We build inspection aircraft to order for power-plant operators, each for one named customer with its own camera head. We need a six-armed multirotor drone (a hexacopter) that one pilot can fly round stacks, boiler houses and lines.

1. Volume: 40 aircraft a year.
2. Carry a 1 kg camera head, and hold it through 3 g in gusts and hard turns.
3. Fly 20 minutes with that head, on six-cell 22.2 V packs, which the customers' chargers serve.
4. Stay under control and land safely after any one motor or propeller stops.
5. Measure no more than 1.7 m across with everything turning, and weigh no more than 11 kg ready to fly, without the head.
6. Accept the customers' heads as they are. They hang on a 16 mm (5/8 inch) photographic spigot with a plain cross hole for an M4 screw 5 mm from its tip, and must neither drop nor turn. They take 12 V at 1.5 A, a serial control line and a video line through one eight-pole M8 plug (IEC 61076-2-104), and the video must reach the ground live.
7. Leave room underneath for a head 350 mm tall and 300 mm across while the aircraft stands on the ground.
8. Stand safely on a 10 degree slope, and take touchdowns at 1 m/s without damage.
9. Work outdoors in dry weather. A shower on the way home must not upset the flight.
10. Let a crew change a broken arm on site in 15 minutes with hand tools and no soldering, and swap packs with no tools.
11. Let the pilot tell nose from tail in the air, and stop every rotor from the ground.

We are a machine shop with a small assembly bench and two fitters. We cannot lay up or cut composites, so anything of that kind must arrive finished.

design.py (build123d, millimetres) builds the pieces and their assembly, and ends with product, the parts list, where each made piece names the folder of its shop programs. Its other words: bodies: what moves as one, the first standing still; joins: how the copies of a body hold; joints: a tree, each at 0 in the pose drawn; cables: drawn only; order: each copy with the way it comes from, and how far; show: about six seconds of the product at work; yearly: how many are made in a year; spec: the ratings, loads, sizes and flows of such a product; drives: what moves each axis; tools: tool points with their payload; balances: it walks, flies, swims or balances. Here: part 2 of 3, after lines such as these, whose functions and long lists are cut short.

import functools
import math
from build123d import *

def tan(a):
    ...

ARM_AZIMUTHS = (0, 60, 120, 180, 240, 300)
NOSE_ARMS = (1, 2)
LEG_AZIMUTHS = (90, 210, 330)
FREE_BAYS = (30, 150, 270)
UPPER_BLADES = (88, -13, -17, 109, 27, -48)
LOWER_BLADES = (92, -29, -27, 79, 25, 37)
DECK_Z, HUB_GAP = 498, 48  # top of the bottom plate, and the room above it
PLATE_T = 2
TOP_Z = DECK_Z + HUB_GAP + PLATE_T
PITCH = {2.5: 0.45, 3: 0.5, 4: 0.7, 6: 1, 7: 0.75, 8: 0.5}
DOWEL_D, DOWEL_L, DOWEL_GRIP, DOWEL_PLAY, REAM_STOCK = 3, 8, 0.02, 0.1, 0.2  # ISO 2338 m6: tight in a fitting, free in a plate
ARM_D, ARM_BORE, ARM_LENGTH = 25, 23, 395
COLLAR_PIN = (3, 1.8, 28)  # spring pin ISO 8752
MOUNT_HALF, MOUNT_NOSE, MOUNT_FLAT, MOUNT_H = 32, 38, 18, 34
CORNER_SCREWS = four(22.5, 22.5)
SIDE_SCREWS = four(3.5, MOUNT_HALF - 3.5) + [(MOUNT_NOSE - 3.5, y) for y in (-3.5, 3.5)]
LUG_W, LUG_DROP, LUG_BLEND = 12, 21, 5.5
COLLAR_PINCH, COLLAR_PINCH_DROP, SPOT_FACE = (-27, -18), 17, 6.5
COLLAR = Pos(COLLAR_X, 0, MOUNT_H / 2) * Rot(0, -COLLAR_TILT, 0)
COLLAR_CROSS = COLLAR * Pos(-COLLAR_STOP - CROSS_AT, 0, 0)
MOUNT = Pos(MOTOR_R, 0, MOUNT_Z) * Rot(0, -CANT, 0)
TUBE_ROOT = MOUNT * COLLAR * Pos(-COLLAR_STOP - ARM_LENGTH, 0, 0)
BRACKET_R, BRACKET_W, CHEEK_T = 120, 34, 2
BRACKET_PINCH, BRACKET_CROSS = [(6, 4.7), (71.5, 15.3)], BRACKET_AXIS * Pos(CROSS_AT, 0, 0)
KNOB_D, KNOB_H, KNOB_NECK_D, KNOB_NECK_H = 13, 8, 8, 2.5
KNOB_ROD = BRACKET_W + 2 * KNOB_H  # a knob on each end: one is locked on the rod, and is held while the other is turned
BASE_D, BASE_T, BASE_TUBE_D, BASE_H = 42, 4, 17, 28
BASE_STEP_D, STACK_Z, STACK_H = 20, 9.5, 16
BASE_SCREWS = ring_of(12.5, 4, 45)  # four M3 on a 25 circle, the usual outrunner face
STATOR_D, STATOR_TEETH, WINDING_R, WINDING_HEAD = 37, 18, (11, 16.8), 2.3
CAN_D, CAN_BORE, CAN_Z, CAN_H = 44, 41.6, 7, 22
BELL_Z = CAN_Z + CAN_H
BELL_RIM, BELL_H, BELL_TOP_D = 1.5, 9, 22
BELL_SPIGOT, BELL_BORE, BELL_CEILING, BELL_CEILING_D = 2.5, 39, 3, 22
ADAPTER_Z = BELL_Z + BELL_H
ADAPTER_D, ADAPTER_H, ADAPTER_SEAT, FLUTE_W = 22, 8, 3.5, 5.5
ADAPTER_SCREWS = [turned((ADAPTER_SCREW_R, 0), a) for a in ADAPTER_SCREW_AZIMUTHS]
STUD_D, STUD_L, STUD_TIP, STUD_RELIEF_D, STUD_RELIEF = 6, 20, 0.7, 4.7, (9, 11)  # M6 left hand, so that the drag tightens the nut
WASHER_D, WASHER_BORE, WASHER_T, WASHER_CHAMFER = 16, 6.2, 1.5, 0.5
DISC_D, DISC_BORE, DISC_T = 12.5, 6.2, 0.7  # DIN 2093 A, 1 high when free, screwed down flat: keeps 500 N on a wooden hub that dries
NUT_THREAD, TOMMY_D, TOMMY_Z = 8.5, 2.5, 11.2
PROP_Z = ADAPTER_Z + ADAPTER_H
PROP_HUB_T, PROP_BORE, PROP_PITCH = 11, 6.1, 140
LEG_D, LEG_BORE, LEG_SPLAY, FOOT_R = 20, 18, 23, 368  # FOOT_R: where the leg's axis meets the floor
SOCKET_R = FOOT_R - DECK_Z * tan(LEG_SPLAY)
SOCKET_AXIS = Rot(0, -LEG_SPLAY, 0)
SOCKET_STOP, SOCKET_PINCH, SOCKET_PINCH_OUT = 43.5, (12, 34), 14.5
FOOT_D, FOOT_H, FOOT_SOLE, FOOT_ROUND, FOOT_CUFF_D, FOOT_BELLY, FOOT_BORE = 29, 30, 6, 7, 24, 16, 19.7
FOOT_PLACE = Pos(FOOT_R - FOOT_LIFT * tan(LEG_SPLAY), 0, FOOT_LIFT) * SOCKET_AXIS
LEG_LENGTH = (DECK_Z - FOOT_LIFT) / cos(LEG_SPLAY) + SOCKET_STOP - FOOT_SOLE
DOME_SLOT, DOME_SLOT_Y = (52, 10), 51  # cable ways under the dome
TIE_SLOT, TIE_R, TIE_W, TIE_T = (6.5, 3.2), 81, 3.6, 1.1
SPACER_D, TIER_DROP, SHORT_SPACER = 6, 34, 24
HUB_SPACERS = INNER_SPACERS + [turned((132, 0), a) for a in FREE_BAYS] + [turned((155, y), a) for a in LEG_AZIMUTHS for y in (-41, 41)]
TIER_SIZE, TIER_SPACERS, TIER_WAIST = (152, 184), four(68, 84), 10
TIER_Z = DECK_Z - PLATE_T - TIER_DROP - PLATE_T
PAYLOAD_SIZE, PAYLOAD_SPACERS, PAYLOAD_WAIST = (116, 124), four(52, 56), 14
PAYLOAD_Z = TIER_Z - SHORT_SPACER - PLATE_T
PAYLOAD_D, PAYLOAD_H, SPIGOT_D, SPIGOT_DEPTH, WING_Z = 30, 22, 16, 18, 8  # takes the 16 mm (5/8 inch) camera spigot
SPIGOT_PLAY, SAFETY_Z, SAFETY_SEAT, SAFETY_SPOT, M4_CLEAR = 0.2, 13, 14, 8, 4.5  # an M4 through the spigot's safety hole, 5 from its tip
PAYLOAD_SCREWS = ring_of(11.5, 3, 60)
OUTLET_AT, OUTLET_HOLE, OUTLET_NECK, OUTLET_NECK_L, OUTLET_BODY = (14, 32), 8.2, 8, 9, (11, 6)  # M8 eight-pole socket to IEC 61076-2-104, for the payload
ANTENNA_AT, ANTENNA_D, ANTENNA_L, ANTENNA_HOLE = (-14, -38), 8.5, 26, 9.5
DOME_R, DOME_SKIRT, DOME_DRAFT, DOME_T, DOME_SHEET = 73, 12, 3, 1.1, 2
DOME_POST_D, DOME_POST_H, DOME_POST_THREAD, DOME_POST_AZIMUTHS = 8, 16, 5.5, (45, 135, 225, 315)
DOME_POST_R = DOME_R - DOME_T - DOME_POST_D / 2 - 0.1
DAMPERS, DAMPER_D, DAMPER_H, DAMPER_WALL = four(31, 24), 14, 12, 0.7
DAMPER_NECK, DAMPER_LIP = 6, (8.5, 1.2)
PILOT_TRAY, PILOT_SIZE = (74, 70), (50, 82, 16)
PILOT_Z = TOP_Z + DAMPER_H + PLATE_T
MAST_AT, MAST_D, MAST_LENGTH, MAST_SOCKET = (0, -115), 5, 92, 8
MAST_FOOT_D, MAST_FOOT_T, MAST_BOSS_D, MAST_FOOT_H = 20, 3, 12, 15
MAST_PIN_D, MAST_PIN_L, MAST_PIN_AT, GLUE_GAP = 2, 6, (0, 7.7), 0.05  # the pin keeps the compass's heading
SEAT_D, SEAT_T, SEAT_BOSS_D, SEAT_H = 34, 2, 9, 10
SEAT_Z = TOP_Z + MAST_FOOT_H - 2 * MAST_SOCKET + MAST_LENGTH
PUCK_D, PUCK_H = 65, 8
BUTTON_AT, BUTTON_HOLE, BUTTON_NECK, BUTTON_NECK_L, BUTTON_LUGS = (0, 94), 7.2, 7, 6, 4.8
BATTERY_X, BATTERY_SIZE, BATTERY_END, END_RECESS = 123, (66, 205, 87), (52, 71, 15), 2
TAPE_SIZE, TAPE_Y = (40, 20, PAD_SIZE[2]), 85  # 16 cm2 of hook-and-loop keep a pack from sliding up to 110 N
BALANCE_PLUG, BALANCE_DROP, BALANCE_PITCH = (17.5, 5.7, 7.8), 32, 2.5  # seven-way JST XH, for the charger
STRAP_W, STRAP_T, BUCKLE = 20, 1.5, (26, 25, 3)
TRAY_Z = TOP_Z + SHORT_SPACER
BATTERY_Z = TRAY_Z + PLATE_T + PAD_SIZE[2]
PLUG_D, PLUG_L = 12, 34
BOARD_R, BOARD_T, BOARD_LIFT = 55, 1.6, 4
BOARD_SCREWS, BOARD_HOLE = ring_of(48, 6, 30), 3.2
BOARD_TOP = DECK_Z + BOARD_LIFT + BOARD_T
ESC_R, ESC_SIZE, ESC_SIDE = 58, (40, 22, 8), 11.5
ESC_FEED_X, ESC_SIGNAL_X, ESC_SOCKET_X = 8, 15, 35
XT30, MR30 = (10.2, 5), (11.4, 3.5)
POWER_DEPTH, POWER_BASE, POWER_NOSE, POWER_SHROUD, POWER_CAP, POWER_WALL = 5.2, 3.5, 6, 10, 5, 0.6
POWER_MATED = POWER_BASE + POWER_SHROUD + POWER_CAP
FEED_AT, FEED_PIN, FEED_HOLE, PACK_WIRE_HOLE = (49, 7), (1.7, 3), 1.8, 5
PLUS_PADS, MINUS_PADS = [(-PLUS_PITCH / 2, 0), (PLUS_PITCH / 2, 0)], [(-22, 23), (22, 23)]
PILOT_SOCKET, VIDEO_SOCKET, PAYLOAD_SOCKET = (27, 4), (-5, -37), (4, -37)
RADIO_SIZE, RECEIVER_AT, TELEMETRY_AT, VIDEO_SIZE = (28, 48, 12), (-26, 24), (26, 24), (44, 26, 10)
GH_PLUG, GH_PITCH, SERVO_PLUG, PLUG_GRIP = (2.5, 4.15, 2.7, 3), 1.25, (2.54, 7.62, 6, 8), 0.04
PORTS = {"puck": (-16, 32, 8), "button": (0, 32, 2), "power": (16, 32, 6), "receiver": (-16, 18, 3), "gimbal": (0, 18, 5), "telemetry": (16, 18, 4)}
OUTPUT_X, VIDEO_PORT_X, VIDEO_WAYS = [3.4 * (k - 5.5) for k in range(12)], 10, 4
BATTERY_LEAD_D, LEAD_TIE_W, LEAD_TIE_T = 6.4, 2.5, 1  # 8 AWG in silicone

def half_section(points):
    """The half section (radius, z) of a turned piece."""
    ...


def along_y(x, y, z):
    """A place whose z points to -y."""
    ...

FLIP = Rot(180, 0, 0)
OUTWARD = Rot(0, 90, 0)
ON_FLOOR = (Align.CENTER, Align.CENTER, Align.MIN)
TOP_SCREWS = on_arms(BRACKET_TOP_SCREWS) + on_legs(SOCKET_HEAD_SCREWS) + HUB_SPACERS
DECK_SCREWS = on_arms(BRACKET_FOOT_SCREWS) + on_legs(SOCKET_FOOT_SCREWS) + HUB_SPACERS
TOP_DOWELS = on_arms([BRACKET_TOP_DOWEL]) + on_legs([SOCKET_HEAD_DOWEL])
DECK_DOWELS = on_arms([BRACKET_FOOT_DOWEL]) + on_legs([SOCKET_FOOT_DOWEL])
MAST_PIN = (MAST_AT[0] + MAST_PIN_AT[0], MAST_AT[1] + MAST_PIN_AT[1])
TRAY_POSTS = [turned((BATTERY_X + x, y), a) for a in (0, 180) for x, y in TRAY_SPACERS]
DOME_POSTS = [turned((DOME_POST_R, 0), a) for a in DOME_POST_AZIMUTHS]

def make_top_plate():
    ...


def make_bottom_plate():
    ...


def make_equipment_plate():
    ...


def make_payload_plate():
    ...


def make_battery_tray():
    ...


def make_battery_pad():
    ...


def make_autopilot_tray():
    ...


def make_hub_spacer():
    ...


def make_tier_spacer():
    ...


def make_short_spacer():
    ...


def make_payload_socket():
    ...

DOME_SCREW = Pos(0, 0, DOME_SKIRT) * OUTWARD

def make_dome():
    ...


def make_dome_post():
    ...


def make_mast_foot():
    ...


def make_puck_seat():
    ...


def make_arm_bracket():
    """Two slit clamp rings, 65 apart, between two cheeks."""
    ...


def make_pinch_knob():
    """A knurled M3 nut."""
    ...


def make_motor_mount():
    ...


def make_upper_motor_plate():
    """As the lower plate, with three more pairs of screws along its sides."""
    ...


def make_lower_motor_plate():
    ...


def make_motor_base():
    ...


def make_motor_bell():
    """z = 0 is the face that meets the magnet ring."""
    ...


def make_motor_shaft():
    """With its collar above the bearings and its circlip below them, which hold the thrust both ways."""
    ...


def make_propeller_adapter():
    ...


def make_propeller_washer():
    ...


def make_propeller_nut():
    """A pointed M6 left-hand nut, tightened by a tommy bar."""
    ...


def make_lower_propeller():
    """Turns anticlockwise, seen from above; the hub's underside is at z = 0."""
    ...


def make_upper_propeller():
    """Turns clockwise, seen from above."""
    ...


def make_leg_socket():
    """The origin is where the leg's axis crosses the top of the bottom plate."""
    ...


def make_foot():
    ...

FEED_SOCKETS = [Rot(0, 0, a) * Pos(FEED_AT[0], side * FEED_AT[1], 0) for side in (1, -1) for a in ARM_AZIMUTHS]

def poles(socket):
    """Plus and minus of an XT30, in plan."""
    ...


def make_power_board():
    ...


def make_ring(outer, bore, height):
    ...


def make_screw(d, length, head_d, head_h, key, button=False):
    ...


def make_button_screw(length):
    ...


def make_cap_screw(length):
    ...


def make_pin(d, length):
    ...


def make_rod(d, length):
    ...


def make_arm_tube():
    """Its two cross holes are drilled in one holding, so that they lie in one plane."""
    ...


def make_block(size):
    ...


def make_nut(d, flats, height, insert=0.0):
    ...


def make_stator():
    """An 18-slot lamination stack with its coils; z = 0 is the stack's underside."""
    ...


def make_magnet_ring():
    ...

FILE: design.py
def make_case(size, ports, radius=2):
    with BuildPart() as case:
        with BuildSketch():
            RectangleRounded(*size[:2], radius)
        extrude(amount=size[2])
        chamfer(case.edges().group_by(Axis.Z)[-1], 0.8)
        for place, ways in ports:
            with Locations(place):
                add(make_lead_plug(gh_plug(ways), PLUG_GRIP), mode=Mode.SUBTRACT)
    return case.part


def gh_plug(ways):
    return (GH_PLUG[0] + GH_PITCH * (ways - 1), *GH_PLUG[1:])


def make_lead_plug(size, less=0.0):
    """A plug housing with its key; z points out of the socket, which is the same shape a little narrower."""
    width, height, sunk, proud = size
    with BuildPart() as plug:
        with BuildSketch(Plane.XY.offset(-sunk)):
            Rectangle(width - less, height - less)
            with Locations((0, height / 2)):
                Rectangle(width / 3, 1.2)
        extrude(amount=sunk + proud)
    return plug.part


def port(size, x, end):
    """The mouth of a socket in that end (+1 or -1 along y) of a case."""
    return Pos(x, end * size[1] / 2, size[2] / 2) * Rot(0, 0, 90 + 90 * end) * along_y(0, 0, 0)


PILOT_PORTS = {name: (Pos(x, y, PILOT_SIZE[2]), ways) for name, (x, y, ways) in PORTS.items()}
PILOT_OUTPUTS = [port(PILOT_SIZE, x, -1) for x in OUTPUT_X]
RADIO_PORT, VIDEO_PORT = port(RADIO_SIZE, 0, 1), port(VIDEO_SIZE, VIDEO_PORT_X, -1)


def make_autopilot():
    with BuildPart() as unit:
        add(make_case(PILOT_SIZE, PILOT_PORTS.values(), 1.5))
        with Locations(*PILOT_OUTPUTS):
            add(make_lead_plug(SERVO_PLUG, PLUG_GRIP), mode=Mode.SUBTRACT)
    return unit.part


def keyed(kind, inset=0.0):
    """The section of an XT30 or MR30 housing, with its poles along y."""
    with BuildSketch() as section:
        Rectangle(POWER_DEPTH - 2 * inset, kind[0] - 2 * inset)
        chamfer(section.vertices().group_by(Axis.Y)[0], 1.2)
    return section.sketch


def make_power_socket(kind):
    with BuildPart() as socket:
        extrude(keyed(kind), POWER_BASE)
        extrude(keyed(kind, POWER_WALL), POWER_BASE + POWER_NOSE)
    return socket.part


def make_feed_socket():
    with BuildPart() as socket:
        add(make_power_socket(XT30))
        with Locations(*poles(Pos())):
            Cylinder(FEED_PIN[0] / 2, FEED_PIN[1], align=(Align.CENTER, Align.CENTER, Align.MAX))
    return socket.part


def make_power_plug(kind):
    """A shroud over the socket's nose, and a cap over the solder cups."""
    with BuildPart() as plug:
        extrude(keyed(kind), POWER_SHROUD)
        extrude(keyed(kind, POWER_WALL), POWER_SHROUD + POWER_CAP)
        extrude(keyed(kind, POWER_WALL + PLUG_GRIP / 2), POWER_NOSE, mode=Mode.SUBTRACT)
    return plug.part


PHASE_SOCKET = Pos(ESC_SOCKET_X, 0, ESC_SIZE[2])


def make_speed_controller():
    """A board under a ribbed heat spreader, with an upright MR30 socket for the motor."""
    with BuildPart() as esc:
        Box(*ESC_SIZE, align=(Align.MIN, Align.CENTER, Align.MIN))
        with Locations(((ESC_SIGNAL_X + ESC_SOCKET_X) / 2, 0, ESC_SIZE[2])), GridLocations(0, 4, 1, 5):
            Box(14, 2, 4, mode=Mode.SUBTRACT)
        with Locations(PHASE_SOCKET):
            add(make_power_socket(MR30))
    return esc.part


def make_band(width, height, thick, wide, head):
    """A closed strap in the XZ plane round width x height, from z = 0 up, with its buckle on top."""
    with BuildPart() as band:
        with BuildSketch(Plane.XZ), Locations((0, height / 2)):
            RectangleRounded(width + 2 * thick, height + 2 * thick, 2 * thick)
            Rectangle(width, height, mode=Mode.SUBTRACT)
        extrude(amount=wide / 2, both=True)
        with Locations((0, 0, height + thick / 2)):
            Box(*head, align=ON_FLOOR)
    return band.part


def battery_ends():
    with BuildSketch(Plane.XZ) as end:
        RectangleRounded(*BATTERY_END)
    return end.sketch


def make_battery():
    with BuildPart() as pack:
        Box(*BATTERY_SIZE, align=ON_FLOOR)
        fillet(pack.edges(), 2.5)
        for side in (-1, 1):
            extrude(Pos(0, side * BATTERY_SIZE[1] / 2, BATTERY_SIZE[2] / 2) * battery_ends(), END_RECESS, both=True, mode=Mode.SUBTRACT)
    return pack.part


def make_battery_end():
    """The foam that guards the cell tabs, where the shrink wrap leaves it bare."""
    with BuildPart() as end:
        extrude(battery_ends(), END_RECESS - 0.5)
    return end.part


def make_lead_tie():
    """Runs at 45 degrees round an upright spacer and a level battery lead."""
    return make_band(BATTERY_LEAD_D * math.sqrt(2) + LEAD_TIE_W, SPACER_D + BATTERY_LEAD_D, LEAD_TIE_T, LEAD_TIE_W, (4, 4.5, 3.5))


def make_plug():
    """A bullet plug in its socket, drawn as one"""
    r, half = PLUG_D / 2, PLUG_L / 2
    with BuildPart() as plug:
        revolve(half_section([(0, -half), (r - 2, -half), (r, 5 - half), (r, -3), (r + 1, -3), (r + 1, 3), (r, 3), (r, half - 5), (r - 2, half), (0, half)]), Axis.Z)
    return plug.part


def make_damper():
    """A hollow ball whose necks button into the top plate and the tray; z = 0 is its middle."""
    inside = DAMPER_D / 2 - DAMPER_WALL
    with BuildPart() as damper:
        Sphere(DAMPER_D / 2)
        Box(DAMPER_D, DAMPER_D, DAMPER_H, mode=Mode.INTERSECT)
        Cylinder(DAMPER_NECK / 2, DAMPER_H + 2 * PLATE_T)
        with Locations(*[side * Pos(0, 0, DAMPER_H / 2 + PLATE_T) for side in (Pos(), FLIP)]):
            Cylinder(DAMPER_LIP[0] / 2, DAMPER_LIP[1], align=ON_FLOOR)
        Sphere(inside, mode=Mode.SUBTRACT)
        Hole(DAMPER_NECK / 3)
    return damper.part


def make_puck():
    with BuildPart() as puck:
        Cylinder(PUCK_D / 2, PUCK_H, align=ON_FLOOR)
        fillet(puck.edges().filter_by(GeomType.CIRCLE), 1.2)
    return puck.part


def make_video_transmitter():
    with BuildPart() as unit:
        add(make_case(VIDEO_SIZE, [(VIDEO_PORT, VIDEO_WAYS)]))
        with Locations((ANTENNA_AT[0], 0, 0)):
            Cylinder(ANTENNA_D / 2, ANTENNA_L, align=(Align.CENTER, Align.CENTER, Align.MAX))
    return unit.part


def make_telemetry_radio():
    with BuildPart() as unit:
        add(make_case(RADIO_SIZE, [(RADIO_PORT, PORTS["telemetry"][2])]))
        with Locations(along_y(0, -RADIO_SIZE[1] / 2, RADIO_SIZE[2] / 2)):
            Cylinder(4, 55, align=ON_FLOOR)
    return unit.part


def make_button():
    """A panel push button with an M7 x 0.75 neck; z = 0 is its shoulder."""
    with BuildPart() as button:
        revolve(half_section([(0, -10), (4.75, -10), (4.75, 0), (BUTTON_NECK / 2, 0), (BUTTON_NECK / 2, BUTTON_NECK_L), (2, BUTTON_NECK_L), (2, 11), (0, 11)]), Axis.Z)
        with Locations((0, 0, -10)), GridLocations(BUTTON_LUGS, 0, 2, 1):
            Box(1.2, 0.6, 5, align=(Align.CENTER, Align.CENTER, Align.MAX))
    return button.part


def make_payload_outlet():
    """A panel socket with its mouth down; z = 0 is its shoulder."""
    neck, (body_d, body_h) = OUTLET_NECK / 2, OUTLET_BODY
    with BuildPart() as outlet:
        revolve(half_section([(0, body_h), (body_d / 2, body_h), (body_d / 2, 0), (neck, 0), (neck, -OUTLET_NECK_L), (neck - 1, -OUTLET_NECK_L), (neck - 1, -PLATE_T), (0, -PLATE_T)]), Axis.Z)
    return outlet.part


def make_wing_screw():
    with BuildPart() as screw:
        Cylinder(2, 10, align=(Align.CENTER, Align.CENTER, Align.MAX))
        Cylinder(3.5, 3, align=ON_FLOOR)
        with BuildSketch(Plane.YZ), Locations((0, 8)):
            Ellipse(7, 6.5)
        extrude(amount=2, both=True)
    return screw.part


# ================================================================ places
ARMS = [Rot(0, 0, a) for a in ARM_AZIMUTHS]
LEGS = [Rot(0, 0, a) for a in LEG_AZIMUTHS]
MOUNTS = [arm * MOUNT for arm in ARMS]
BRACKETS = [arm * Pos(BRACKET_R, 0, DECK_Z) for arm in ARMS]
SOCKETS = [leg * Pos(SOCKET_R, 0, DECK_Z) for leg in LEGS]
# motors 1 to 6 are the upper ones, 7 to 12 the lower
MOTORS = [mount * way * Pos(0, 0, MOUNT_H / 2 + PLATE_T) for way in (Pos(), FLIP) for mount in MOUNTS]
SPINS = [b - a for a, b in zip(ARM_AZIMUTHS, UPPER_BLADES)] + [a - b for a, b in zip(ARM_AZIMUTHS, LOWER_BLADES)]
ROTORS = [motor * Rot(0, 0, a) for motor, a in zip(MOTORS, SPINS)]
ESCS = [arm * Pos(ESC_R, side * ESC_SIDE, DECK_Z) for side in (1, -1) for arm in ARMS]
FEEDS = [Pos(0, 0, BOARD_TOP) * socket for socket in FEED_SOCKETS]
# the bolts of an inner ring go in from the free bay, where a key has room
FREE_SIDES = [1 if a + 30 in FREE_BAYS else -1 for a in ARM_AZIMUTHS]
INNER_BOLTS = [[p * place * along_y(0, 0, 0) * Rot(90 + 90 * side, 0, 0) for p, side in zip(BRACKETS, FREE_SIDES)] for place in (Pos(BRACKET_PINCH[0][0], 0, BRACKET_PINCH[0][1]), BRACKET_CROSS)]
KNOB_RODS = [p * along_y(BRACKET_PINCH[1][0], 0, BRACKET_PINCH[1][1]) for p in BRACKETS]
CHEEKS = [side * Pos(0, 0, BRACKET_W / 2) for side in (Pos(), FLIP)]
TRAYS = [Rot(0, 0, a) * Pos(BATTERY_X, 0, 0) for a in (0, 180)]
UNDER_DECK, UNDER_TOP = DECK_Z - PLATE_T, TOP_Z - PLATE_T
PILOT, VIDEO = Pos(0, 0, PILOT_Z), Pos(0, ANTENNA_AT[1], PAYLOAD_Z + PLATE_T)
RECEIVER, TELEMETRY = Pos(*RECEIVER_AT, TIER_Z + PLATE_T), Pos(*TELEMETRY_AT, TIER_Z + PLATE_T)
LID = {name: PILOT * place for name, (place, _) in PILOT_PORTS.items()}
OUTLET = Pos(*OUTLET_AT, PAYLOAD_Z + PLATE_T)


def above(points, z):
    return [Pos(x, y, z) for x, y in points]


def below(points, z):
    return [Pos(x, y, z) * FLIP for x, y in points]


def between(a, b):
    """The place midway from a to b, with z toward b."""
    return Plane((Vector(a) + Vector(b)) / 2, z_dir=Vector(b) - Vector(a)).location


def beside(spacer, end, side):
    """Where a battery lead, on its straight way to end, touches a spacer; x points away from end, y to the spacer."""
    reach, gap = Vector(spacer) - Vector(end), (SPACER_D + BATTERY_LEAD_D) / 2
    heading = math.atan2(reach.Y, reach.X) + side * math.asin(gap / reach.length)
    return Pos(*end, HUB_LEAD_Z) * Rot(0, 0, math.degrees(heading)) * Pos(math.sqrt(reach.length**2 - gap**2), 0, 0) * Rot(90 + 90 * side, 0, 0)


def tie_round(place):
    return place * Rot(0, 45, 0) * along_y(0, SPACER_D + BATTERY_LEAD_D / 2, 0)


def at(place, x=0, y=0, z=0):
    return tuple((place * Pos(x, y, z)).position)


PACK_END, LEAD_Z, HUB_LEAD_Z, LIE_Z = BATTERY_SIZE[1] / 2, BATTERY_Z + BATTERY_SIZE[2] - 6, DECK_Z + 26, TOP_Z + 16
BALANCE_PLUGS = [Pos(x, PACK_END + BALANCE_PLUG[1] / 2, LEAD_Z - BALANCE_DROP) for x in (BATTERY_X, -BATTERY_X)]
# A pull on a battery lead ends at a hub spacer, to which it is tied clear of the plates' edges
LEAD_SPACERS, LEAD_PADS = (1, 3, 5, 4), PLUS_PADS + MINUS_PADS
LEAD_TIES = [beside(HUB_SPACERS[k], pad, side) for k, pad, side in zip(LEAD_SPACERS, LEAD_PADS, (1, -1, -1, 1))]
# The four leads, corner by corner from the nose end of a pack to the board; the plug lies on the straight of that number
LEAD_WAYS = [
    ("red", 3, [(-143, PACK_END, LEAD_Z), (-143, 135, LEAD_Z), (-166, 112, 620), (-165, 50, 612), (-192, 46, HUB_LEAD_Z), at(LEAD_TIES[0], 40)]),
    ("red", 4, [(103, PACK_END, LEAD_Z), (103, 131, LEAD_Z), (80, 110, 606), (78, 58, LIE_Z), (104, -10, LIE_Z), (75, -80, LIE_Z), (75, -80, HUB_LEAD_Z), at(LEAD_TIES[1], 12)]),
    *[("black", 1, [(x, PACK_END, LEAD_Z), (x, 126, LEAD_Z), (drop, 126, HUB_LEAD_Z), at(tied, 20)]) for x, drop, tied in zip((-103, 143), (-128, 143), LEAD_TIES[2:])],
]
BATTERY_LEADS = [(colour, k, [*corners, (*pad, HUB_LEAD_Z), (*pad, BOARD_TOP)]) for (colour, k, corners), pad in zip(LEAD_WAYS, LEAD_PADS)]
PLUGS = [between(way[k], way[k + 1]) for _, k, way in BATTERY_LEADS]

if __name__ == "__main__":
    top_plate, bottom_plate, battery_tray, battery_pad = make_top_plate(), make_bottom_plate(), make_battery_tray(), make_battery_pad()
    hub_spacer, tier_spacer, short_spacer, dome_post = make_hub_spacer(), make_tier_spacer(), make_short_spacer(), make_dome_post()
    bracket, knob, mount, socket, foot = make_arm_bracket(), make_pinch_knob(), make_motor_mount(), make_leg_socket(), make_foot()
    upper_plate, lower_plate = make_upper_motor_plate(), make_lower_motor_plate()
    base, bell, shaft, adapter = make_motor_base(), make_motor_bell(), make_motor_shaft(), make_propeller_adapter()
    upper_propeller, lower_propeller, washer, nut = make_upper_propeller(), make_lower_propeller(), make_propeller_washer(), make_propeller_nut()
    stator, magnet_ring, arm_tube, leg_tube = make_stator(), make_magnet_ring(), make_arm_tube(), make_ring(LEG_D, LEG_BORE, LEG_LENGTH)
    dowel, collar_pin, knob_rod = make_pin(DOWEL_D, DOWEL_L), make_ring(*COLLAR_PIN), make_rod(3, KNOB_ROD)
    m3x6, m3x8, m3x12, m3x40, m25x8 = make_button_screw(6), make_button_screw(8), make_cap_screw(12), make_cap_screw(40), make_screw(2.5, 8, 4.5, 2.5, 2)
    lock_nut, board_spacer, damper, esc = make_nut(3, 5.5, 2.4, 1.6), make_ring(6, 3.2, BOARD_LIFT), make_damper(), make_speed_controller()
    battery, battery_end, balance_plug, pack_tape, plug = make_battery(), make_battery_end(), make_block(BALANCE_PLUG), make_block(TAPE_SIZE), make_plug()
    feed_socket, feed_plug, phase_plug, servo_plug = make_feed_socket(), make_power_plug(XT30), make_power_plug(MR30), make_lead_plug(SERVO_PLUG)
    lead_plug = {name: make_lead_plug(gh_plug(ways)) for name, (_, _, ways) in PORTS.items()}
    strap = make_band(BATTERY_SIZE[0], BATTERY_Z + BATTERY_SIZE[2] - TRAY_Z, STRAP_T, STRAP_W, BUCKLE)
    tie = make_band(2 * ESC_SIDE + ESC_SIZE[1], PLATE_T + ESC_SIZE[2], TIE_T, TIE_W, (5, 5, 4))
    lead_tie, disc_spring = make_lead_tie(), make_ring(DISC_D, DISC_BORE, DISC_T)

    assembly = Compound(children=[
        Pos(0, 0, UNDER_DECK) * bottom_plate,  # Bottom plate-1
        Pos(0, 0, UNDER_TOP) * top_plate,  # Top plate-1
        *[p * hub_spacer for p in above(HUB_SPACERS, DECK_Z)],  # Hub spacer
        *[p * m3x8 for p in below(DECK_SCREWS, UNDER_DECK)],  # Bottom plate screw
        *[p * m3x8 for p in above(TOP_SCREWS, TOP_Z)],  # Top plate screw
        *[p * bracket for p in BRACKETS],  # Arm bracket
        *[p * dowel for p in above(DECK_DOWELS, UNDER_DECK) + below(TOP_DOWELS, TOP_Z)],  # Dowel
        *[p * CHEEKS[0] * m3x40 for p in INNER_BOLTS[0]],  # Pinch bolt
        *[p * CHEEKS[1] * lock_nut for p in INNER_BOLTS[0]],  # Pinch nut
        *[p * CHEEKS[0] * m3x40 for p in INNER_BOLTS[1]],  # Cross bolt
        *[p * CHEEKS[1] * lock_nut for p in INNER_BOLTS[1]],  # Cross nut
        *[p * CHEEKS[0] * Pos(0, 0, KNOB_H) * knob_rod for p in KNOB_RODS],  # Pinch rod
        *[p * cheek * knob for p in KNOB_RODS for cheek in CHEEKS],  # Pinch knob
        *[p * TUBE_ROOT * OUTWARD * arm_tube for p in ARMS],  # Arm tube
        *[p * mount for k, p in enumerate(MOUNTS) if k not in NOSE_ARMS],  # Motor mount
        *[p * mount for k, p in enumerate(MOUNTS) if k in NOSE_ARMS],  # Nose motor mount
        *[p * COLLAR * along_y(x, -LUG_W / 2, -COLLAR_PINCH_DROP) * m3x12 for p in MOUNTS for x in COLLAR_PINCH],  # Collar screw
        *[p * COLLAR_CROSS * along_y(0, COLLAR_PIN[2] / 2, 0) * collar_pin for p in MOUNTS],  # Collar pin
        *[p * Pos(0, 0, -PLATE_T) * upper_plate for p in MOTORS[:6]],  # Upper motor plate
        *[p * Pos(0, 0, -PLATE_T) * lower_plate for p in MOTORS[6:]],  # Lower motor plate
        *[p * q * m3x8 for p in MOTORS for q in above(CORNER_SCREWS, 0)],  # Corner screw
        *[p * q * m3x8 for p in MOTORS[:6] for q in above(SIDE_SCREWS, 0)],  # Side screw
        *[p * q * m3x6 for p in MOTORS for q in below(BASE_SCREWS, -PLATE_T)],  # Motor screw
        *[p * base for p in MOTORS],  # Motor base
        *[p * Pos(0, 0, STACK_Z) * stator for p in MOTORS],  # Motor stator
        *[p * Pos(0, 0, CAN_Z) * magnet_ring for p in ROTORS],  # Motor magnet ring
        *[p * Pos(0, 0, BELL_Z) * bell for p in ROTORS],  # Motor bell
        *[p * shaft for p in ROTORS],  # Motor shaft
        *[p * Pos(0, 0, ADAPTER_Z) * adapter for p in ROTORS],  # Propeller adapter
        *[p * q * m25x8 for p in ROTORS for q in above(ADAPTER_SCREWS, ADAPTER_Z + ADAPTER_SEAT)],  # Adapter screw
        *[p * Pos(0, 0, PROP_Z) * upper_propeller for p in ROTORS[:6]],  # Upper propeller
        *[p * Pos(0, 0, PROP_Z + PROP_HUB_T) * FLIP * lower_propeller for p in ROTORS[6:]],  # Lower propeller
        *[p * Pos(0, 0, PROP_Z + PROP_HUB_T) * washer for p in ROTORS],  # Propeller washer
        *[p * Pos(0, 0, PROP_Z + PROP_HUB_T + WASHER_T) * disc_spring for p in ROTORS],  # Disc spring
        *[p * Pos(0, 0, PROP_Z + PROP_HUB_T + WASHER_T + DISC_T) * nut for p in ROTORS],  # Propeller nut
        *[p * socket for p in SOCKETS],  # Leg socket
        *[p * SOCKET_AXIS * along_y(SOCKET_PINCH_OUT, -LUG_W / 2, z) * m3x12 for p in SOCKETS for z in SOCKET_PINCH],  # Leg screw
        *[p * FOOT_PLACE * Pos(0, 0, FOOT_SOLE) * leg_tube for p in LEGS],  # Leg tube
        *[p * FOOT_PLACE * foot for p in LEGS],  # Foot
        Pos(0, 0, TIER_Z) * make_equipment_plate(),  # Equipment plate-1
        *[p * tier_spacer for p in above(TIER_SPACERS, TIER_Z + PLATE_T)],  # Tier spacer
        *[p * m3x8 for p in above(TIER_SPACERS, DECK_Z) + below(TIER_SPACERS, TIER_Z)],  # Tier screw
        Pos(0, 0, PAYLOAD_Z) * make_payload_plate(),  # Payload plate-1
        *[p * short_spacer for p in above(PAYLOAD_SPACERS, PAYLOAD_Z + PLATE_T)],  # Payload spacer
        *[p * m3x8 for p in above(PAYLOAD_SPACERS, TIER_Z + PLATE_T) + below(PAYLOAD_SPACERS, PAYLOAD_Z) + above(PAYLOAD_SCREWS, PAYLOAD_Z + PLATE_T)],  # Payload screw
        Pos(0, 0, PAYLOAD_Z - PAYLOAD_H) * make_payload_socket(),  # Payload socket-1
        Pos(SPIGOT_D / 2 + 10, 0, PAYLOAD_Z - PAYLOAD_H + WING_Z) * OUTWARD * make_wing_screw(),  # Wing screw-1
        along_y(0, SAFETY_SEAT, PAYLOAD_Z - PAYLOAD_H + SAFETY_Z) * FLIP * make_screw(4, PAYLOAD_D, 7, 4, 3),  # Safety screw-1
        OUTLET * make_payload_outlet(),  # Payload outlet-1
        Pos(*OUTLET_AT, PAYLOAD_Z) * FLIP * make_nut(OUTLET_NECK, 11, 2.5),  # Outlet nut-1
        VIDEO * make_video_transmitter(),  # Video transmitter-1
        RECEIVER * make_case(RADIO_SIZE, [(RADIO_PORT, PORTS["receiver"][2])]),  # Receiver-1
        TELEMETRY * make_telemetry_radio(),  # Telemetry radio-1
        Pos(0, 0, DECK_Z + BOARD_LIFT) * make_power_board(),  # Power board-1
        *[p * board_spacer for p in above(BOARD_SCREWS, DECK_Z)],  # Board spacer
        *[p * m3x12 for p in above(BOARD_SCREWS, BOARD_TOP)],  # Board screw
        *[p * lock_nut for p in below(BOARD_SCREWS, UNDER_DECK)],  # Board nut
        *[p * esc for p in ESCS],  # Speed controller
        *[p * feed_socket for p in FEEDS],  # Feed socket
        *[p * Pos(0, 0, POWER_BASE) * feed_plug for p in FEEDS],  # Feed plug
        *[p * PHASE_SOCKET * Pos(0, 0, POWER_BASE) * phase_plug for p in ESCS[:6]],  # Upper motor plug
        *[p * PHASE_SOCKET * Pos(0, 0, POWER_BASE) * phase_plug for p in ESCS[6:]],  # Lower motor plug
        *[p * Pos(TIE_R, 0, UNDER_DECK) * Rot(0, 0, 90) * tie for p in ARMS],  # Cable tie
        *[p * damper for p in above(DAMPERS, TOP_Z + DAMPER_H / 2)],  # Damper
        Pos(0, 0, PILOT_Z - PLATE_T) * make_autopilot_tray(),  # Autopilot tray-1
        PILOT * make_autopilot(),  # Autopilot-1
        LID["puck"] * lead_plug["puck"],  # Puck lead plug-1
        LID["button"] * lead_plug["button"],  # Button lead plug-1
        LID["power"] * lead_plug["power"],  # Power lead plug-1
        LID["gimbal"] * lead_plug["gimbal"],  # Gimbal lead plug-1
        *[p * lead_plug["receiver"] for p in (LID["receiver"], RECEIVER * RADIO_PORT)],  # Receiver lead plug
        *[p * lead_plug["telemetry"] for p in (LID["telemetry"], TELEMETRY * RADIO_PORT)],  # Telemetry lead plug
        VIDEO * VIDEO_PORT * make_lead_plug(gh_plug(VIDEO_WAYS)),  # Video lead plug-1
        *[PILOT * p * servo_plug for p in PILOT_OUTPUTS],  # Output plug
        *[Rot(0, 0, a) * Pos(DOME_POST_R, 0, TOP_Z) * dome_post for a in DOME_POST_AZIMUTHS],  # Dome post
        *[p * m3x6 for p in below(DOME_POSTS, UNDER_TOP)],  # Post screw
        Pos(0, 0, TOP_Z) * make_dome(),  # Dome-1
        *[Rot(0, 0, a) * Pos(DOME_R + 0.3, 0, TOP_Z) * DOME_SCREW * m3x8 for a in DOME_POST_AZIMUTHS],  # Dome screw
        Pos(*MAST_AT, TOP_Z) * make_mast_foot(),  # Mast foot-1
        Pos(*MAST_AT, UNDER_TOP) * FLIP * m3x8,  # Mast screw-1
        Pos(*MAST_PIN, TOP_Z + MAST_FOOT_T - MAST_PIN_L) * make_pin(MAST_PIN_D, MAST_PIN_L),  # Mast pin-1
        Pos(*MAST_AT, TOP_Z + MAST_FOOT_H - MAST_SOCKET) * make_ring(MAST_D, 0, MAST_LENGTH),  # Mast-1
        Pos(*MAST_AT, SEAT_Z) * make_puck_seat(),  # Puck seat-1
        Pos(*MAST_AT, SEAT_Z + SEAT_H) * make_puck(),  # Satellite puck-1
        Pos(*BUTTON_AT, UNDER_TOP) * make_button(),  # Arming button-1
        Pos(*BUTTON_AT, TOP_Z) * make_nut(BUTTON_NECK, 10, 2),  # Button nut-1
        *[p * short_spacer for p in above(TRAY_POSTS, TOP_Z)],  # Tray spacer
        *[p * m3x8 for p in below(TRAY_POSTS, UNDER_TOP) + above(TRAY_POSTS, TRAY_Z + PLATE_T)],  # Tray screw
        *[p * Pos(0, 0, TRAY_Z) * battery_tray for p in TRAYS],  # Battery tray
        *[p * Pos(0, 0, TRAY_Z + PLATE_T) * battery_pad for p in TRAYS],  # Battery pad
        *[p * Pos(0, y, TRAY_Z + PLATE_T) * pack_tape for p in TRAYS for y in (-TAPE_Y, TAPE_Y)],  # Pack tape
        *[p * Pos(0, 0, BATTERY_Z) * battery for p in TRAYS],  # Battery
        *[p * Rot(0, 0, a) * Pos(0, END_RECESS - PACK_END, BATTERY_Z + BATTERY_SIZE[2] / 2) * battery_end for p in TRAYS for a in (0, 180)],  # Pack end foam
        *[p * balance_plug for p in BALANCE_PLUGS],  # Balance plug
        *[p * Pos(0, 0, TRAY_Z) * strap for p in TRAYS],  # Battery strap
        *[p * plug for p in PLUGS[:2]],  # Red plug
        *[p * plug for p in PLUGS[2:]],  # Black plug
        *[tie_round(p) * lead_tie for p in LEAD_TIES],  # Lead tie
    ])


# ================================================================ product
def copies(name, index, each=1):
    """The names of the index-th set of a piece's copies."""
    return [f"{name}-{index * each + k + 1}" for k in range(each)]


def run_of(name, first, last):
    return [f"{name}-{k}" for k in range(first, last + 1)]


def way(place, x=0, y=0, z=0):
    return tuple(Vector(at(place, x, y, z)) - place.position)


UP, DOWN = (0, 0, 1), (0, 0, -1)
ROTOR_NAMES = [f"{level} rotor {k + 1}" for level in ("upper", "lower") for k in range(6)]
TAIL_ARMS = [k for k in range(6) if k not in NOSE_ARMS]
MOUNT_NAMES = [f"Nose motor mount-{NOSE_ARMS.index(k) + 1}" if k in NOSE_ARMS else f"Motor mount-{TAIL_ARMS.index(k) + 1}" for k in range(6)]
PROPELLERS = run_of("Upper propeller", 1, 6) + run_of("Lower propeller", 1, 6)
MOTOR_PLATES = run_of("Upper motor plate", 1, 6) + run_of("Lower motor plate", 1, 6)


def motor_copies(k):
    return [f"Motor {part}-{k + 1}" for part in ("base", "stator", "magnet ring", "bell", "shaft")]


def rotor_copies(k):
    single = ("Propeller adapter", "Propeller washer", "Disc spring", "Propeller nut")
    return motor_copies(k)[2:] + [f"{name}-{k + 1}" for name in single] + [PROPELLERS[k]] + copies("Adapter screw", k, 3)


def put(names, direction=None, travel=20):
    names = [names] if isinstance(names, str) else names
    return {"put": names, "from": direction, "travel": travel} if direction else {"put": names}


def motor_steps(k):
    """One motor with its adapter, on its plate."""
    n, out, back = k + 1, way(MOTORS[k], z=1), way(MOTORS[k], z=-1)
    return {"group": f"motor {n}", "steps": [
        put(motor_copies(k)), put(f"Propeller adapter-{n}", out), put(copies("Adapter screw", k, 3), out, 35), put(MOTOR_PLATES[k], back), put(copies("Motor screw", k, 4), back)]}


def arm_steps(k):
    n, inward = k + 1, way(MOUNTS[k] * COLLAR, x=-1)
    right, up, down = way(ARMS[k], y=-1), way(MOUNTS[k], z=1), way(MOUNTS[k], z=-1)
    return [motor_steps(k), motor_steps(k + 6), {"group": f"arm {n}", "steps": [
        put(MOUNT_NAMES[k]), put(f"Arm tube-{n}", inward, 40), put(f"Collar pin-{n}", right, 50), put(copies("Collar screw", k, 2), right, 40),
        put(f"@motor {n}", up, 30), put(copies("Corner screw", k, 4) + copies("Side screw", k, 6), up, 70),
        put(f"@motor {n + 6}", down, 30), put(copies("Corner screw", k + 6, 4), down, 70)]}]


def dowel_names(k):
    """The foot's and the head's dowel of a bracket (0 to 5) or a leg socket (6 to 8)."""
    return f"Dowel-{k + 1}", f"Dowel-{k + 1 + len(DECK_DOWELS)}"


def dowel_steps(k):
    return [put(name, side) for name, side in zip(dowel_names(k), (DOWN, UP))]


def bracket_steps(k):
    """The clamps are left slack until the arm is in."""
    n, free, other = k + 1, way(ARMS[k], y=FREE_SIDES[k]), way(ARMS[k], y=-FREE_SIDES[k])
    return {"group": f"bracket {n}", "steps": [
        put(f"Arm bracket-{n}"), *dowel_steps(k), put([f"Pinch bolt-{n}", f"Pinch rod-{n}"], free, 60), put(f"Pinch nut-{n}", other, 30),
        *[put(name, way(ARMS[k], y=side), 30) for name, side in zip(copies("Pinch knob", k, 2), (-1, 1))]]}


def leg_steps(k):
    n, down = k + 1, way(LEGS[k] * SOCKET_AXIS, z=-1)
    return {"group": f"leg {n}", "steps": [
        put(f"Leg socket-{n}"), *dowel_steps(k + 6), put(f"Leg tube-{n}", down, 60), put(copies("Leg screw", k, 2), way(LEGS[k], y=-1), 30), put(f"Foot-{n}", down, 40)]}


def arm_in_steps(k):
    """An arm slides into the closed hub, plugs first; the foot screw across the slit follows once the clamps are tight."""
    n = k + 1
    return [put(f"@arm {n}", way(ARMS[k] * TUBE_ROOT, x=1), 100), put(f"Cross bolt-{n}", way(ARMS[k], y=FREE_SIDES[k]), 45),
            put(f"Cross nut-{n}", way(ARMS[k], y=-FREE_SIDES[k]), 8), put(copies("Bottom plate screw", k, 2)[1], DOWN, 50)]

LID_PLUGS = [f"{name.capitalize()} lead plug-1" for name in PORTS]
MOTOR_PLUGS = run_of("Upper motor plug", 1, 6) + run_of("Lower motor plug", 1, 6)


def motor_plug_step(k):
    """A finger reaches it through the side window of the top plate."""
    return {"put": [MOTOR_PLUGS[k]], "path": [(0, 0, POWER_NOSE + 1), way(ARMS[k % 6], 11, 12.5 if k < 6 else -12.5), (0, 0, 150)]}


ORDER = [
    *[step for k in range(6) for step in (*arm_steps(k), bracket_steps(k))],
    *[leg_steps(k) for k in range(3)],
    # the sockets, and the four battery leads with their plugs, are soldered to the preheated board on the bench; nothing is soldered in the aircraft
    {"group": "board", "steps": [put("Power board-1"), put(run_of("Feed socket", 1, 12), UP)]},
    {"group": "payload tier", "steps": [
        put("Payload plate-1"), put("Payload socket-1", DOWN), put(run_of("Payload screw", 9, 11), UP), put("Wing screw-1", (1, 0, 0), 60), put("Safety screw-1", (0, 1, 0), 80),
        put("Payload outlet-1", UP), put("Outlet nut-1", DOWN, 30),
        put("Video transmitter-1", UP, 40), put(run_of("Payload spacer", 1, 4), UP), put(run_of("Payload screw", 5, 8), DOWN, 40),
        put("Equipment plate-1", UP), put(run_of("Payload screw", 1, 4), UP), put(["Receiver-1", "Telemetry radio-1"], UP)]},
    {"group": "mast foot", "steps": [put("Mast foot-1"), put("Mast pin-1", DOWN)]},
    {"group": "top deck", "steps": [
        put("Top plate-1"), put(run_of("Tray spacer", 1, 8) + run_of("Dome post", 1, 4) + run_of("Damper", 1, 4), UP, 40), put("@mast foot", UP, 40),
        put(run_of("Tray screw", 1, 8) + run_of("Post screw", 1, 4) + ["Mast screw-1", "Arming button-1"], DOWN), put("Button nut-1", UP),
        put("Autopilot tray-1", UP, 30), put("Autopilot-1", UP, 30)]},
    *[{"group": f"pack {k + 1}", "steps": [
        put(f"Battery-{k + 1}"), *[put(name, way(TRAYS[k], y=side)) for name, side in zip(copies("Pack end foam", k, 2), (-1, 1))], put(f"Balance plug-{k + 1}", (0, 1, 0))]} for k in range(2)],
    put("Bottom plate-1"),
    put(run_of("Tier spacer", 1, 4), DOWN), put(run_of("Tier screw", 1, 4), UP),
    put(run_of("Board spacer", 1, 6), UP), put("@board", UP, 30), put(run_of("Board screw", 1, 6), UP, 30), put(run_of("Board nut", 1, 6), DOWN, 50),
    put(run_of("Speed controller", 1, 12), UP, 30), {"put": run_of("Cable tie", 1, 6), "in_place": "tied"}, put(run_of("Feed plug", 1, 12), UP),
    put(run_of("Hub spacer", 1, len(HUB_SPACERS)), UP, 60), put(run_of("Bottom plate screw", 19, len(DECK_SCREWS)), DOWN, 50),
    {"put": run_of("Lead tie", 1, 4), "in_place": "tied"},
    *[step for k in range(6) for step in (put(f"@bracket {k + 1}", UP, 80), put(copies("Bottom plate screw", k, 2)[0], DOWN, 50))],
    *[step for k in range(3) for step in (put(f"@leg {k + 1}", UP, 600), put(copies("Bottom plate screw", k + 6, 2), DOWN, 50))],
    put("@top deck", UP, 150), put(run_of("Top plate screw", 1, len(TOP_SCREWS)), UP, 60),
    *[step for k in range(6) for step in arm_in_steps(k)], *[motor_plug_step(k) for k in range(12)],
    put("@payload tier", DOWN, 500), put(run_of("Tier screw", 5, 8), DOWN, 60),
    put(LID_PLUGS, UP, 10), put(["Receiver lead plug-2", "Telemetry lead plug-2"], (0, 1, 0), 8), put(["Video lead plug-1", *run_of("Output plug", 1, 12)], (0, -1, 0), 10),
    put("Dome-1", UP, 120), *[put(f"Dome screw-{k + 1}", way(Rot(0, 0, a), x=1)) for k, a in enumerate(DOME_POST_AZIMUTHS)],
    put("Mast-1", UP, 30), put("Puck seat-1", UP), put("Satellite puck-1", UP),
    put(run_of("Battery tray", 1, 2), UP, 100), put(run_of("Tray screw", 9, 16), UP, 100), put(run_of("Battery pad", 1, 2) + run_of("Pack tape", 1, 4), UP, 100),
    *[put(name, way(MOTORS[k], z=1), 40) for k in range(12) for name in (PROPELLERS[k], f"Propeller washer-{k + 1}", f"Disc spring-{k + 1}", f"Propeller nut-{k + 1}")],
    put("@pack 1", UP, 100), put("@pack 2", UP, 100), {"put": run_of("Battery strap", 1, 2), "in_place": "tied"},
    # both black pairs are joined first, so that an anti-spark red pair closes the circuit; the halves have come on their leads
    put(run_of("Black plug", 1, 2), (0, 1, 0), 100), put("Red plug-1", (-1, 0.3, 0.3), 100), {"put": ["Red plug-2"], "path": [(-16, 0, 0), (0, 0, 150)]},
]


def cable(d, colour, corners):
    """A cable on the frame along straights, with each corner rounded to a little over three diameters."""
    points = [Vector(p) for p in corners]
    heads = [(b - a).normalized() for a, b in zip(points, points[1:])]
    through = [(points[0], heads[0])]
    for corner, before, after in zip(points[1:], heads, heads[1:]):
        lead = 3.1 * d * tan(before.get_angle(after) / 2)
        through += [(corner - before * lead, before), (corner + after * lead, after)] if lead > 0.3 else [(corner, after)]
    through.append((points[-1], heads[-1]))
    return {"d": d, "finish": f"{colour} rubber", "through": [["frame", tuple(p), tuple(h)] for p, h in through]}


PHASE_D, FEED_D, SIGNAL_D, LOOM_D, CORE_D = 2.6, 2.6, 1.4, 2.6, 1.1


def ribbon(colours, corners, pitch=GH_PITCH):
    """Cores side by side along x."""
    return [cable(CORE_D, colour, [(x + pitch * (k - (len(colours) - 1) / 2), y, z) for x, y, z in corners]) for k, colour in enumerate(colours)]


def phase_wire(k, phase):
    """From a winding, past the collar's pin, through the tube and over its cross bolt, in a slack loop down into the motor's plug."""
    lower, motor, mount, arm = k >= 6, MOTORS[k], MOUNTS[k % 6], ARMS[k % 6]
    side, y = -1 if lower else 1, phase * (PHASE_D + 0.2)
    corners = [at(motor, -13, side * y, STACK_Z - WINDING_HEAD), at(motor, -18.5, side * y, 2.8)]
    if lower:
        corners += [at(mount, -43, y, -26), at(mount, -43, y, -8), at(mount, -14, y, -8), at(mount * COLLAR, 19.5, y, -5.5)]
    corners.append(at(mount * COLLAR, -12, y, side * 5.5))
    across, plug = side * 4.4 + y, ESCS[k] * PHASE_SOCKET * Pos(0, phase * MR30[1], POWER_MATED)
    corners += [at(arm * TUBE_ROOT, 40, across, 4), at(arm * TUBE_ROOT, -5, across, 4), at(plug, z=18), at(plug)]
    return cable(PHASE_D, "black", corners)


def feed_wires(k):
    """Plus and minus of one controller, from its plug on the board."""
    plug, esc = FEEDS[k] * Pos(0, 0, POWER_MATED), ESCS[k] * Pos(ESC_FEED_X, 0, ESC_SIZE[2])
    top = plug.position.Z + 3.2 * FEED_D
    return [cable(FEED_D, colour, [(*a, plug.position.Z), (*a, top), (*b, top), (*b, esc.position.Z)]) for colour, a, b in zip(("red", "black"), poles(plug), poles(esc))]


def signal_wires():
    """A twisted pair from each output, down through the top plate to its controller, drawn as one wire"""
    ends, z, start = sorted(at(p, ESC_SIGNAL_X, 0, ESC_SIZE[2]) for p in ESCS), PILOT_Z + PILOT_SIZE[2] / 2, -PILOT_SIZE[1] / 2 - SERVO_PLUG[3]
    levels, drop = [DECK_Z + 36 + 1.5 * (k % 6) for k in range(12)], start - 3.2 * SIGNAL_D
    return [cable(SIGNAL_D, "orange", [(x, start, z), (x, drop, z), (x, drop, level), *[(2 * x, drop / 2, level)] * (end[1] > drop), (*end[:2], level), end])
            for x, level, end in zip(OUTPUT_X, levels, ends)]


def battery_leads():
    out = []
    for (colour, k, corners), plug in zip(BATTERY_LEADS, PLUGS):
        out += [cable(BATTERY_LEAD_D, colour, run) for run in ([*corners[:k + 1], at(plug, z=-PLUG_L / 2)], [at(plug, z=PLUG_L / 2), *corners[k + 1:]])]
    return out


def balance_lead(plug):
    """The seven cell taps of one pack."""
    x, y, z = at(plug, z=BALANCE_PLUG[2])
    return ribbon(("black", *["white"] * 5, "red"), [(x, PACK_END, LEAD_Z), (x, y + 1, LEAD_Z), (x, y + 1, z)], BALANCE_PITCH)


def from_lid(name, level, corners):
    """Out of a port in the autopilot's lid, in a slack loop over its nose end, and down through the top plate to that level."""
    x, y, z = at(LID[name], z=GH_PLUG[3])
    rise, drop = (9, DOME_SLOT_Y - 2) if y == PORTS["power"][1] else (14, DOME_SLOT_Y + 2.5)
    return [(x, y, z), (x, y, z + rise), (x, drop, z + rise), (x, drop, level), *corners]


def radio_lead(name, radio, *signals):
    x, end = 0.6 * PORTS[name][0], at(radio * RADIO_PORT, z=GH_PLUG[3])
    return ribbon(("black", "red", *signals), from_lid(name, 543, [(x, 104, 543), (x, 104, end[2]), (end[0], end[1] + 12, end[2]), end]))


def avionics_leads():
    puck = (MAST_AT[0] + 28, MAST_AT[1] + 6)
    return [
        *ribbon(("red", "red", "white", "white", "black", "black"), from_lid("power", 535, [(*PILOT_SOCKET, 535), (*PILOT_SOCKET, BOARD_TOP)])),
        cable(LOOM_D, "black", from_lid("puck", 541, [(32, -98, 536), (32, -98, 600), (*puck, 630), (*puck, SEAT_Z + SEAT_H)])),
        *ribbon(("red", "black"), from_lid("button", 520, [(*BUTTON_AT, 520), (*BUTTON_AT, UNDER_TOP - 15)]), BUTTON_LUGS),
        *radio_lead("receiver", RECEIVER, "white"), *radio_lead("telemetry", TELEMETRY, "white", "yellow")]


def payload_leads():
    """12 V to the transmitter and to the payload's outlet; video from the outlet to the transmitter; control from the autopilot to the outlet."""
    (x, y, z), (u, v, w) = at(VIDEO * VIDEO_PORT, z=GH_PLUG[3]), at(OUTLET, z=OUTLET_BODY[1])
    supply, picture, over = x - GH_PITCH, x + GH_PITCH, w + 9
    return [
        *ribbon(("black", "red"), [(*VIDEO_SOCKET, BOARD_TOP), (*VIDEO_SOCKET, 526), (-40, -112, 526), (-8, -102, 508), (supply, -100, 486), (supply, -100, z), (supply, y, z)]),
        *ribbon(("black", "red"), [(*PAYLOAD_SOCKET, BOARD_TOP), (*PAYLOAD_SOCKET, 522), (u, -104, 522), (u, -104, over + 3), (u, v, over + 3), (u, v, w)]),
        *ribbon(("yellow", "black"), [(picture, y, z), (picture, y - 5, z), (picture, y - 5, over), (u, v - 3, over), (u, v - 3, w)]),
        *ribbon(("white", "green", "black"), from_lid("gimbal", 529, [(6, 82, 529), (7, 90, over), (u, v + 3, over), (u, v + 3, w)]))]


def made(folder, material, finish, **more):
    return {"folder": folder, "material": material, "finish": finish, **more}


def bought(name, finish, material, grams, **more):
    return {"bought": name, "finish": finish, "material": material, "grams": grams, **more}


def thread(male, d, start, end):
    return {"male": male, "d": d, "pitch": PITCH[d], "from": start, "to": end}


SHEET, ALLOY, DARK = "aluminium 7075-T6", "aluminium 6061-T6", "#26272a anodised aluminium"
BLACK, RED, GREY, BRIGHT = "#1c1c1e anodised aluminium", "#a81c24 anodised aluminium", "#8c8c88 anodised aluminium", "aluminium"
MOTOR = "brushless outrunner motor 3716, 400 rpm/V, 22.2 V 450 W, rated 0.47 N m, on two ball bearings, balanced"
PACK = "LiPo battery 6S 22.2 V 16 Ah 20 C, with 8 AWG leads and balance lead"
PHASE_PLUG = "keyed three-pole connector plug MR30, 30 A peak"
# All screws are A2 stainless, some of them coloured; those without a lock nut have a nylon locking patch
# M3 is tightened to 0.9 N m and M2.5 to 0.5; on the dome and the board spacers only until snug
STAINLESS = "stainless steel"
M3X8, M3X6, M3X12, LOCK_NUT = [{"bought": size, "finish": STAINLESS} for size in ("ISO7380 M3x8", "ISO7380 M3x6", "ISO4762 M3x12", "ISO10511 M3")]

product = {
    "name": "Coaxial hexacopter drone with twelve rotors",
    "yearly": 40,
    "pieces": {
        "Bottom plate": made("bottom_plate", SHEET, DARK),
        "Top plate": made("top_plate", SHEET, DARK),
        "Equipment plate": made("equipment_plate", SHEET, DARK),
        "Payload plate": made("payload_plate", SHEET, DARK),
        "Battery tray": made("battery_tray", SHEET, DARK),
        "Autopilot tray": made("autopilot_tray", SHEET, DARK),
        "Battery pad": made("battery_pad", "foam", "black foam"),
        "Hub spacer": made("hub_spacer", ALLOY, BLACK),
        "Tier spacer": made("tier_spacer", ALLOY, RED),
        "Tray spacer": made("short_spacer", ALLOY, RED),
        "Payload spacer": made("short_spacer", ALLOY, BRIGHT),
        "Payload socket": made("payload_socket", ALLOY, BLACK),
        "Arm bracket": made("arm_bracket", ALLOY, GREY),
        "Pinch knob": made("pinch_knob", ALLOY, RED, threads=[thread(False, 3, (0, 0, 0), (0, 0, KNOB_H))]),
        "Motor mount": made("motor_mount", ALLOY, BLACK),
        "Nose motor mount": made("motor_mount", ALLOY, RED),
        "Upper motor plate": made("upper_motor_plate", ALLOY, BLACK),
        "Lower motor plate": made("lower_motor_plate", ALLOY, BLACK),
        "Leg socket": made("leg_socket", ALLOY, BLACK),
        "Foot": made("foot", "rubber EPDM", "black rubber"),
        "Dome": made("dome", "PC", "#141238 plastic"),
        "Dome post": made("dome_post", ALLOY, RED),
        "Mast foot": made("mast_foot", ALLOY, RED),
        "Puck seat": made("puck_seat", ALLOY, BRIGHT),
        "Power board": made("power_board", "FR4", "green"),
        "Arm tube": bought(f"roll-wrapped carbon fibre tube {ARM_D} x {ARM_BORE}, ground to h9, {ARM_LENGTH} long, cross-drilled", "#34353a plastic", "carbon fibre", 46),
        "Leg tube": bought(f"roll-wrapped carbon fibre tube {LEG_D} x {LEG_BORE}, ground to h9, {LEG_LENGTH:.0f} long", "#2c2d31 plastic", "carbon fibre", 53),
        "Mast": bought(f"pultruded carbon fibre rod {MAST_D}, {MAST_LENGTH} long", "#26272a plastic", "carbon fibre", 3),
        "Motor base": bought(MOTOR, GREY, "aluminium", 24, threads=[thread(False, 3, (x, y, 0), (x, y, BASE_T)) for x, y in BASE_SCREWS]),
        "Motor stator": bought(MOTOR, "copper", "steel", 80),
        "Motor magnet ring": bought(MOTOR, "#151517 paint", "steel", 48),
        "Motor bell": bought(MOTOR, BRIGHT, "aluminium", 13, threads=[thread(False, 2.5, (x, y, BELL_H), (x, y, BELL_CEILING)) for x, y in ADAPTER_SCREWS]),
        "Motor shaft": bought(MOTOR, STAINLESS, STAINLESS, 7.6),
        "Propeller adapter": bought("bolt-on propeller adapter M6 left-hand thread", BRIGHT, "aluminium", 8.5,
                                    threads=[{**thread(True, 6, (0, 0, ADAPTER_H + STUD_L), (0, 0, ADAPTER_H + STUD_RELIEF[1])), "left": True}]),
        "Propeller nut": bought("pointed propeller nut M6 left-hand thread", BRIGHT, "aluminium", 3.3, threads=[{**thread(False, 6, (0, 0, 0), (0, 0, NUT_THREAD)), "left": True}]),
        "Propeller washer": bought("propeller washer 6.2 x 16 x 1.5", BRIGHT, "aluminium", 0.7),
        "Upper propeller": bought("beech propeller 15 x 5.5 inch, clockwise, varnished and balanced", "beech", "beech", 25),
        "Lower propeller": bought("beech propeller 15 x 5.5 inch, anticlockwise, varnished and balanced", "beech", "beech", 25),
        "Disc spring": bought("disc spring DIN 2093 A 12.5 x 6.2 x 0.7", STAINLESS, STAINLESS, 0.5),
        "Adapter screw": {"bought": "ISO4762 M2.5x8", "finish": STAINLESS},
        "Motor screw": M3X6, "Side screw": M3X8, "Corner screw": {**M3X8, "finish": "#6e2226 paint"},
        "Top plate screw": {**M3X8, "finish": "blackened steel"}, "Bottom plate screw": M3X8, "Tier screw": M3X8, "Payload screw": M3X8, "Tray screw": M3X8, "Mast screw": M3X8,
        "Dome screw": {**M3X8, "finish": "#a81c24 paint"}, "Post screw": M3X6,
        "Collar screw": {**M3X12, "finish": "blackened steel"}, "Leg screw": M3X12, "Board screw": M3X12,
        "Pinch bolt": {"bought": "ISO4762 M3x40", "finish": "#a81c24 paint"},
        "Cross bolt": {"bought": "ISO4762 M3x40", "finish": STAINLESS}, "Pinch rod": {"bought": f"ROD M3x{KNOB_ROD}", "finish": STAINLESS},
        "Pinch nut": LOCK_NUT, "Cross nut": LOCK_NUT, "Board nut": LOCK_NUT,
        "Dowel": {"bought": f"ISO2338 {DOWEL_D}x{DOWEL_L}", "finish": STAINLESS}, "Mast pin": {"bought": f"ISO2338 {MAST_PIN_D}x{MAST_PIN_L}", "finish": STAINLESS},
        "Collar pin": bought("spring pin ISO 8752 3 x 28", STAINLESS, STAINLESS, 0.9),
        "Safety screw": {"bought": f"ISO4762 M4x{PAYLOAD_D}", "finish": STAINLESS},
        "Wing screw": bought("wing screw M4 x 10", "black plastic", "steel", 3, threads=[thread(True, 4, (0, 0, 0), (0, 0, -10))]),
        "Board spacer": bought("nylon spacer 6 x 3.2 x 4", "white plastic", "PA6", 0.1),
        "Damper": bought("hollow damping ball 14 x 12 for 6 mm holes, silicone 30 Shore A, 0.54 N/mm", "blue rubber", "silicone", 0.6),
        "Cable tie": bought("cable tie 3.6 x 150", "black plastic", "PA6", 0.6, flexible=True),
        "Speed controller": bought("brushless speed controller (ESC) 6S 40 A, sensorless, reporting speed on its signal wire, with MR30 socket", "#202024 plastic", "FR4", 21),
        "Feed socket": bought("keyed board connector socket XT30UPB, 30 A peak", "#d8b020 plastic", "PA6", 0.9),
        "Feed plug": bought("keyed two-pole connector plug XT30U, 30 A peak", "black plastic", "PA6", 1),
        # the two colours tell an arm's two plugs apart
        "Upper motor plug": bought(PHASE_PLUG, "#d8b020 plastic", "PA6", 1.3), "Lower motor plug": bought(PHASE_PLUG, "black plastic", "PA6", 1.3),
        "Autopilot": bought("flight controller board in its case, 5 V 2.5 W, with IMU, barometer, 12 motor outputs that read speeds back, and 5 V ports", "#303034 plastic", "ABS", 38),
        "Satellite puck": bought("GNSS receiver and compass 5 V 0.3 W", "#2a2c30 plastic", "ABS", 33),
        "Receiver": bought("radio control receiver 2.4 GHz 5 V 0.5 W", "black plastic", "ABS", 16),
        "Telemetry radio": bought("telemetry radio 915 MHz 5 V 0.5 W with antenna", "black plastic", "ABS", 22),
        "Video transmitter": bought("video transmitter 5.8 GHz 12 V 4 W with stub antenna", "black plastic", "aluminium", 24),
        **{f"{name.capitalize()} lead plug": bought(f"keyed {ways}-way connector plug JST GH, 1 A", "white plastic", "PA6", 0.2)
           for name, (*_, ways) in {**PORTS, "video": [VIDEO_WAYS]}.items()},
        "Payload outlet": bought("keyed M8 eight-pole panel connector socket, 1.5 A", "chrome", "brass", 5, threads=[thread(True, OUTLET_NECK, (0, 0, -OUTLET_NECK_L), (0, 0, 0))]),
        "Outlet nut": bought("panel nut M8 x 0.5", "chrome", "brass", 1, threads=[thread(False, OUTLET_NECK, (0, 0, 0), (0, 0, 2.5))]),
        "Output plug": bought("keyed three-pin servo connector plug, 3 A", "black plastic", "PA6", 0.3),
        "Arming button": bought("momentary push button 5 V 0.1 A, M7 neck", "#b02020 plastic", "ABS", 3, threads=[thread(True, BUTTON_NECK, (0, 0, BUTTON_NECK_L), (0, 0, 0))]),
        "Button nut": bought("panel nut M7 x 0.75", "chrome", "brass", 0.8, threads=[thread(False, BUTTON_NECK, (0, 0, 0), (0, 0, 2))]),
        "Battery": bought(PACK, "#b4b8b8 plastic", "lithium polymer", 1895),
        "Pack end foam": bought(PACK, "#20201c plastic", "foam", 2),
        "Balance plug": bought(PACK, "white plastic", "PA6", 1),
        "Pack tape": bought("self-adhesive hook-and-loop tape 20 x 40, both halves", "#303236 plastic", "fabric", 0.8),
        "Battery strap": bought("hook-and-loop strap 20 x 400 with buckle", "#303236 plastic", "fabric", 9, flexible=True),
        # a pack has the socket of the red pair and the plug of the black, so that it can't be joined up the wrong way round
        "Red plug": bought("anti-spark 7 mm bullet plug and socket, 150 A", "#c02424 plastic", "PA6", 14),
        "Black plug": bought("7 mm bullet plug and socket, 150 A", "black plastic", "PA6", 14),
        "Lead tie": bought("cable tie 2.5 x 100", "black plastic", "PA6", 0.3, flexible=True),
    },
    "bodies": {"frame": ["Bottom plate-1"], **{name: rotor_copies(k) for k, name in enumerate(ROTOR_NAMES)}},
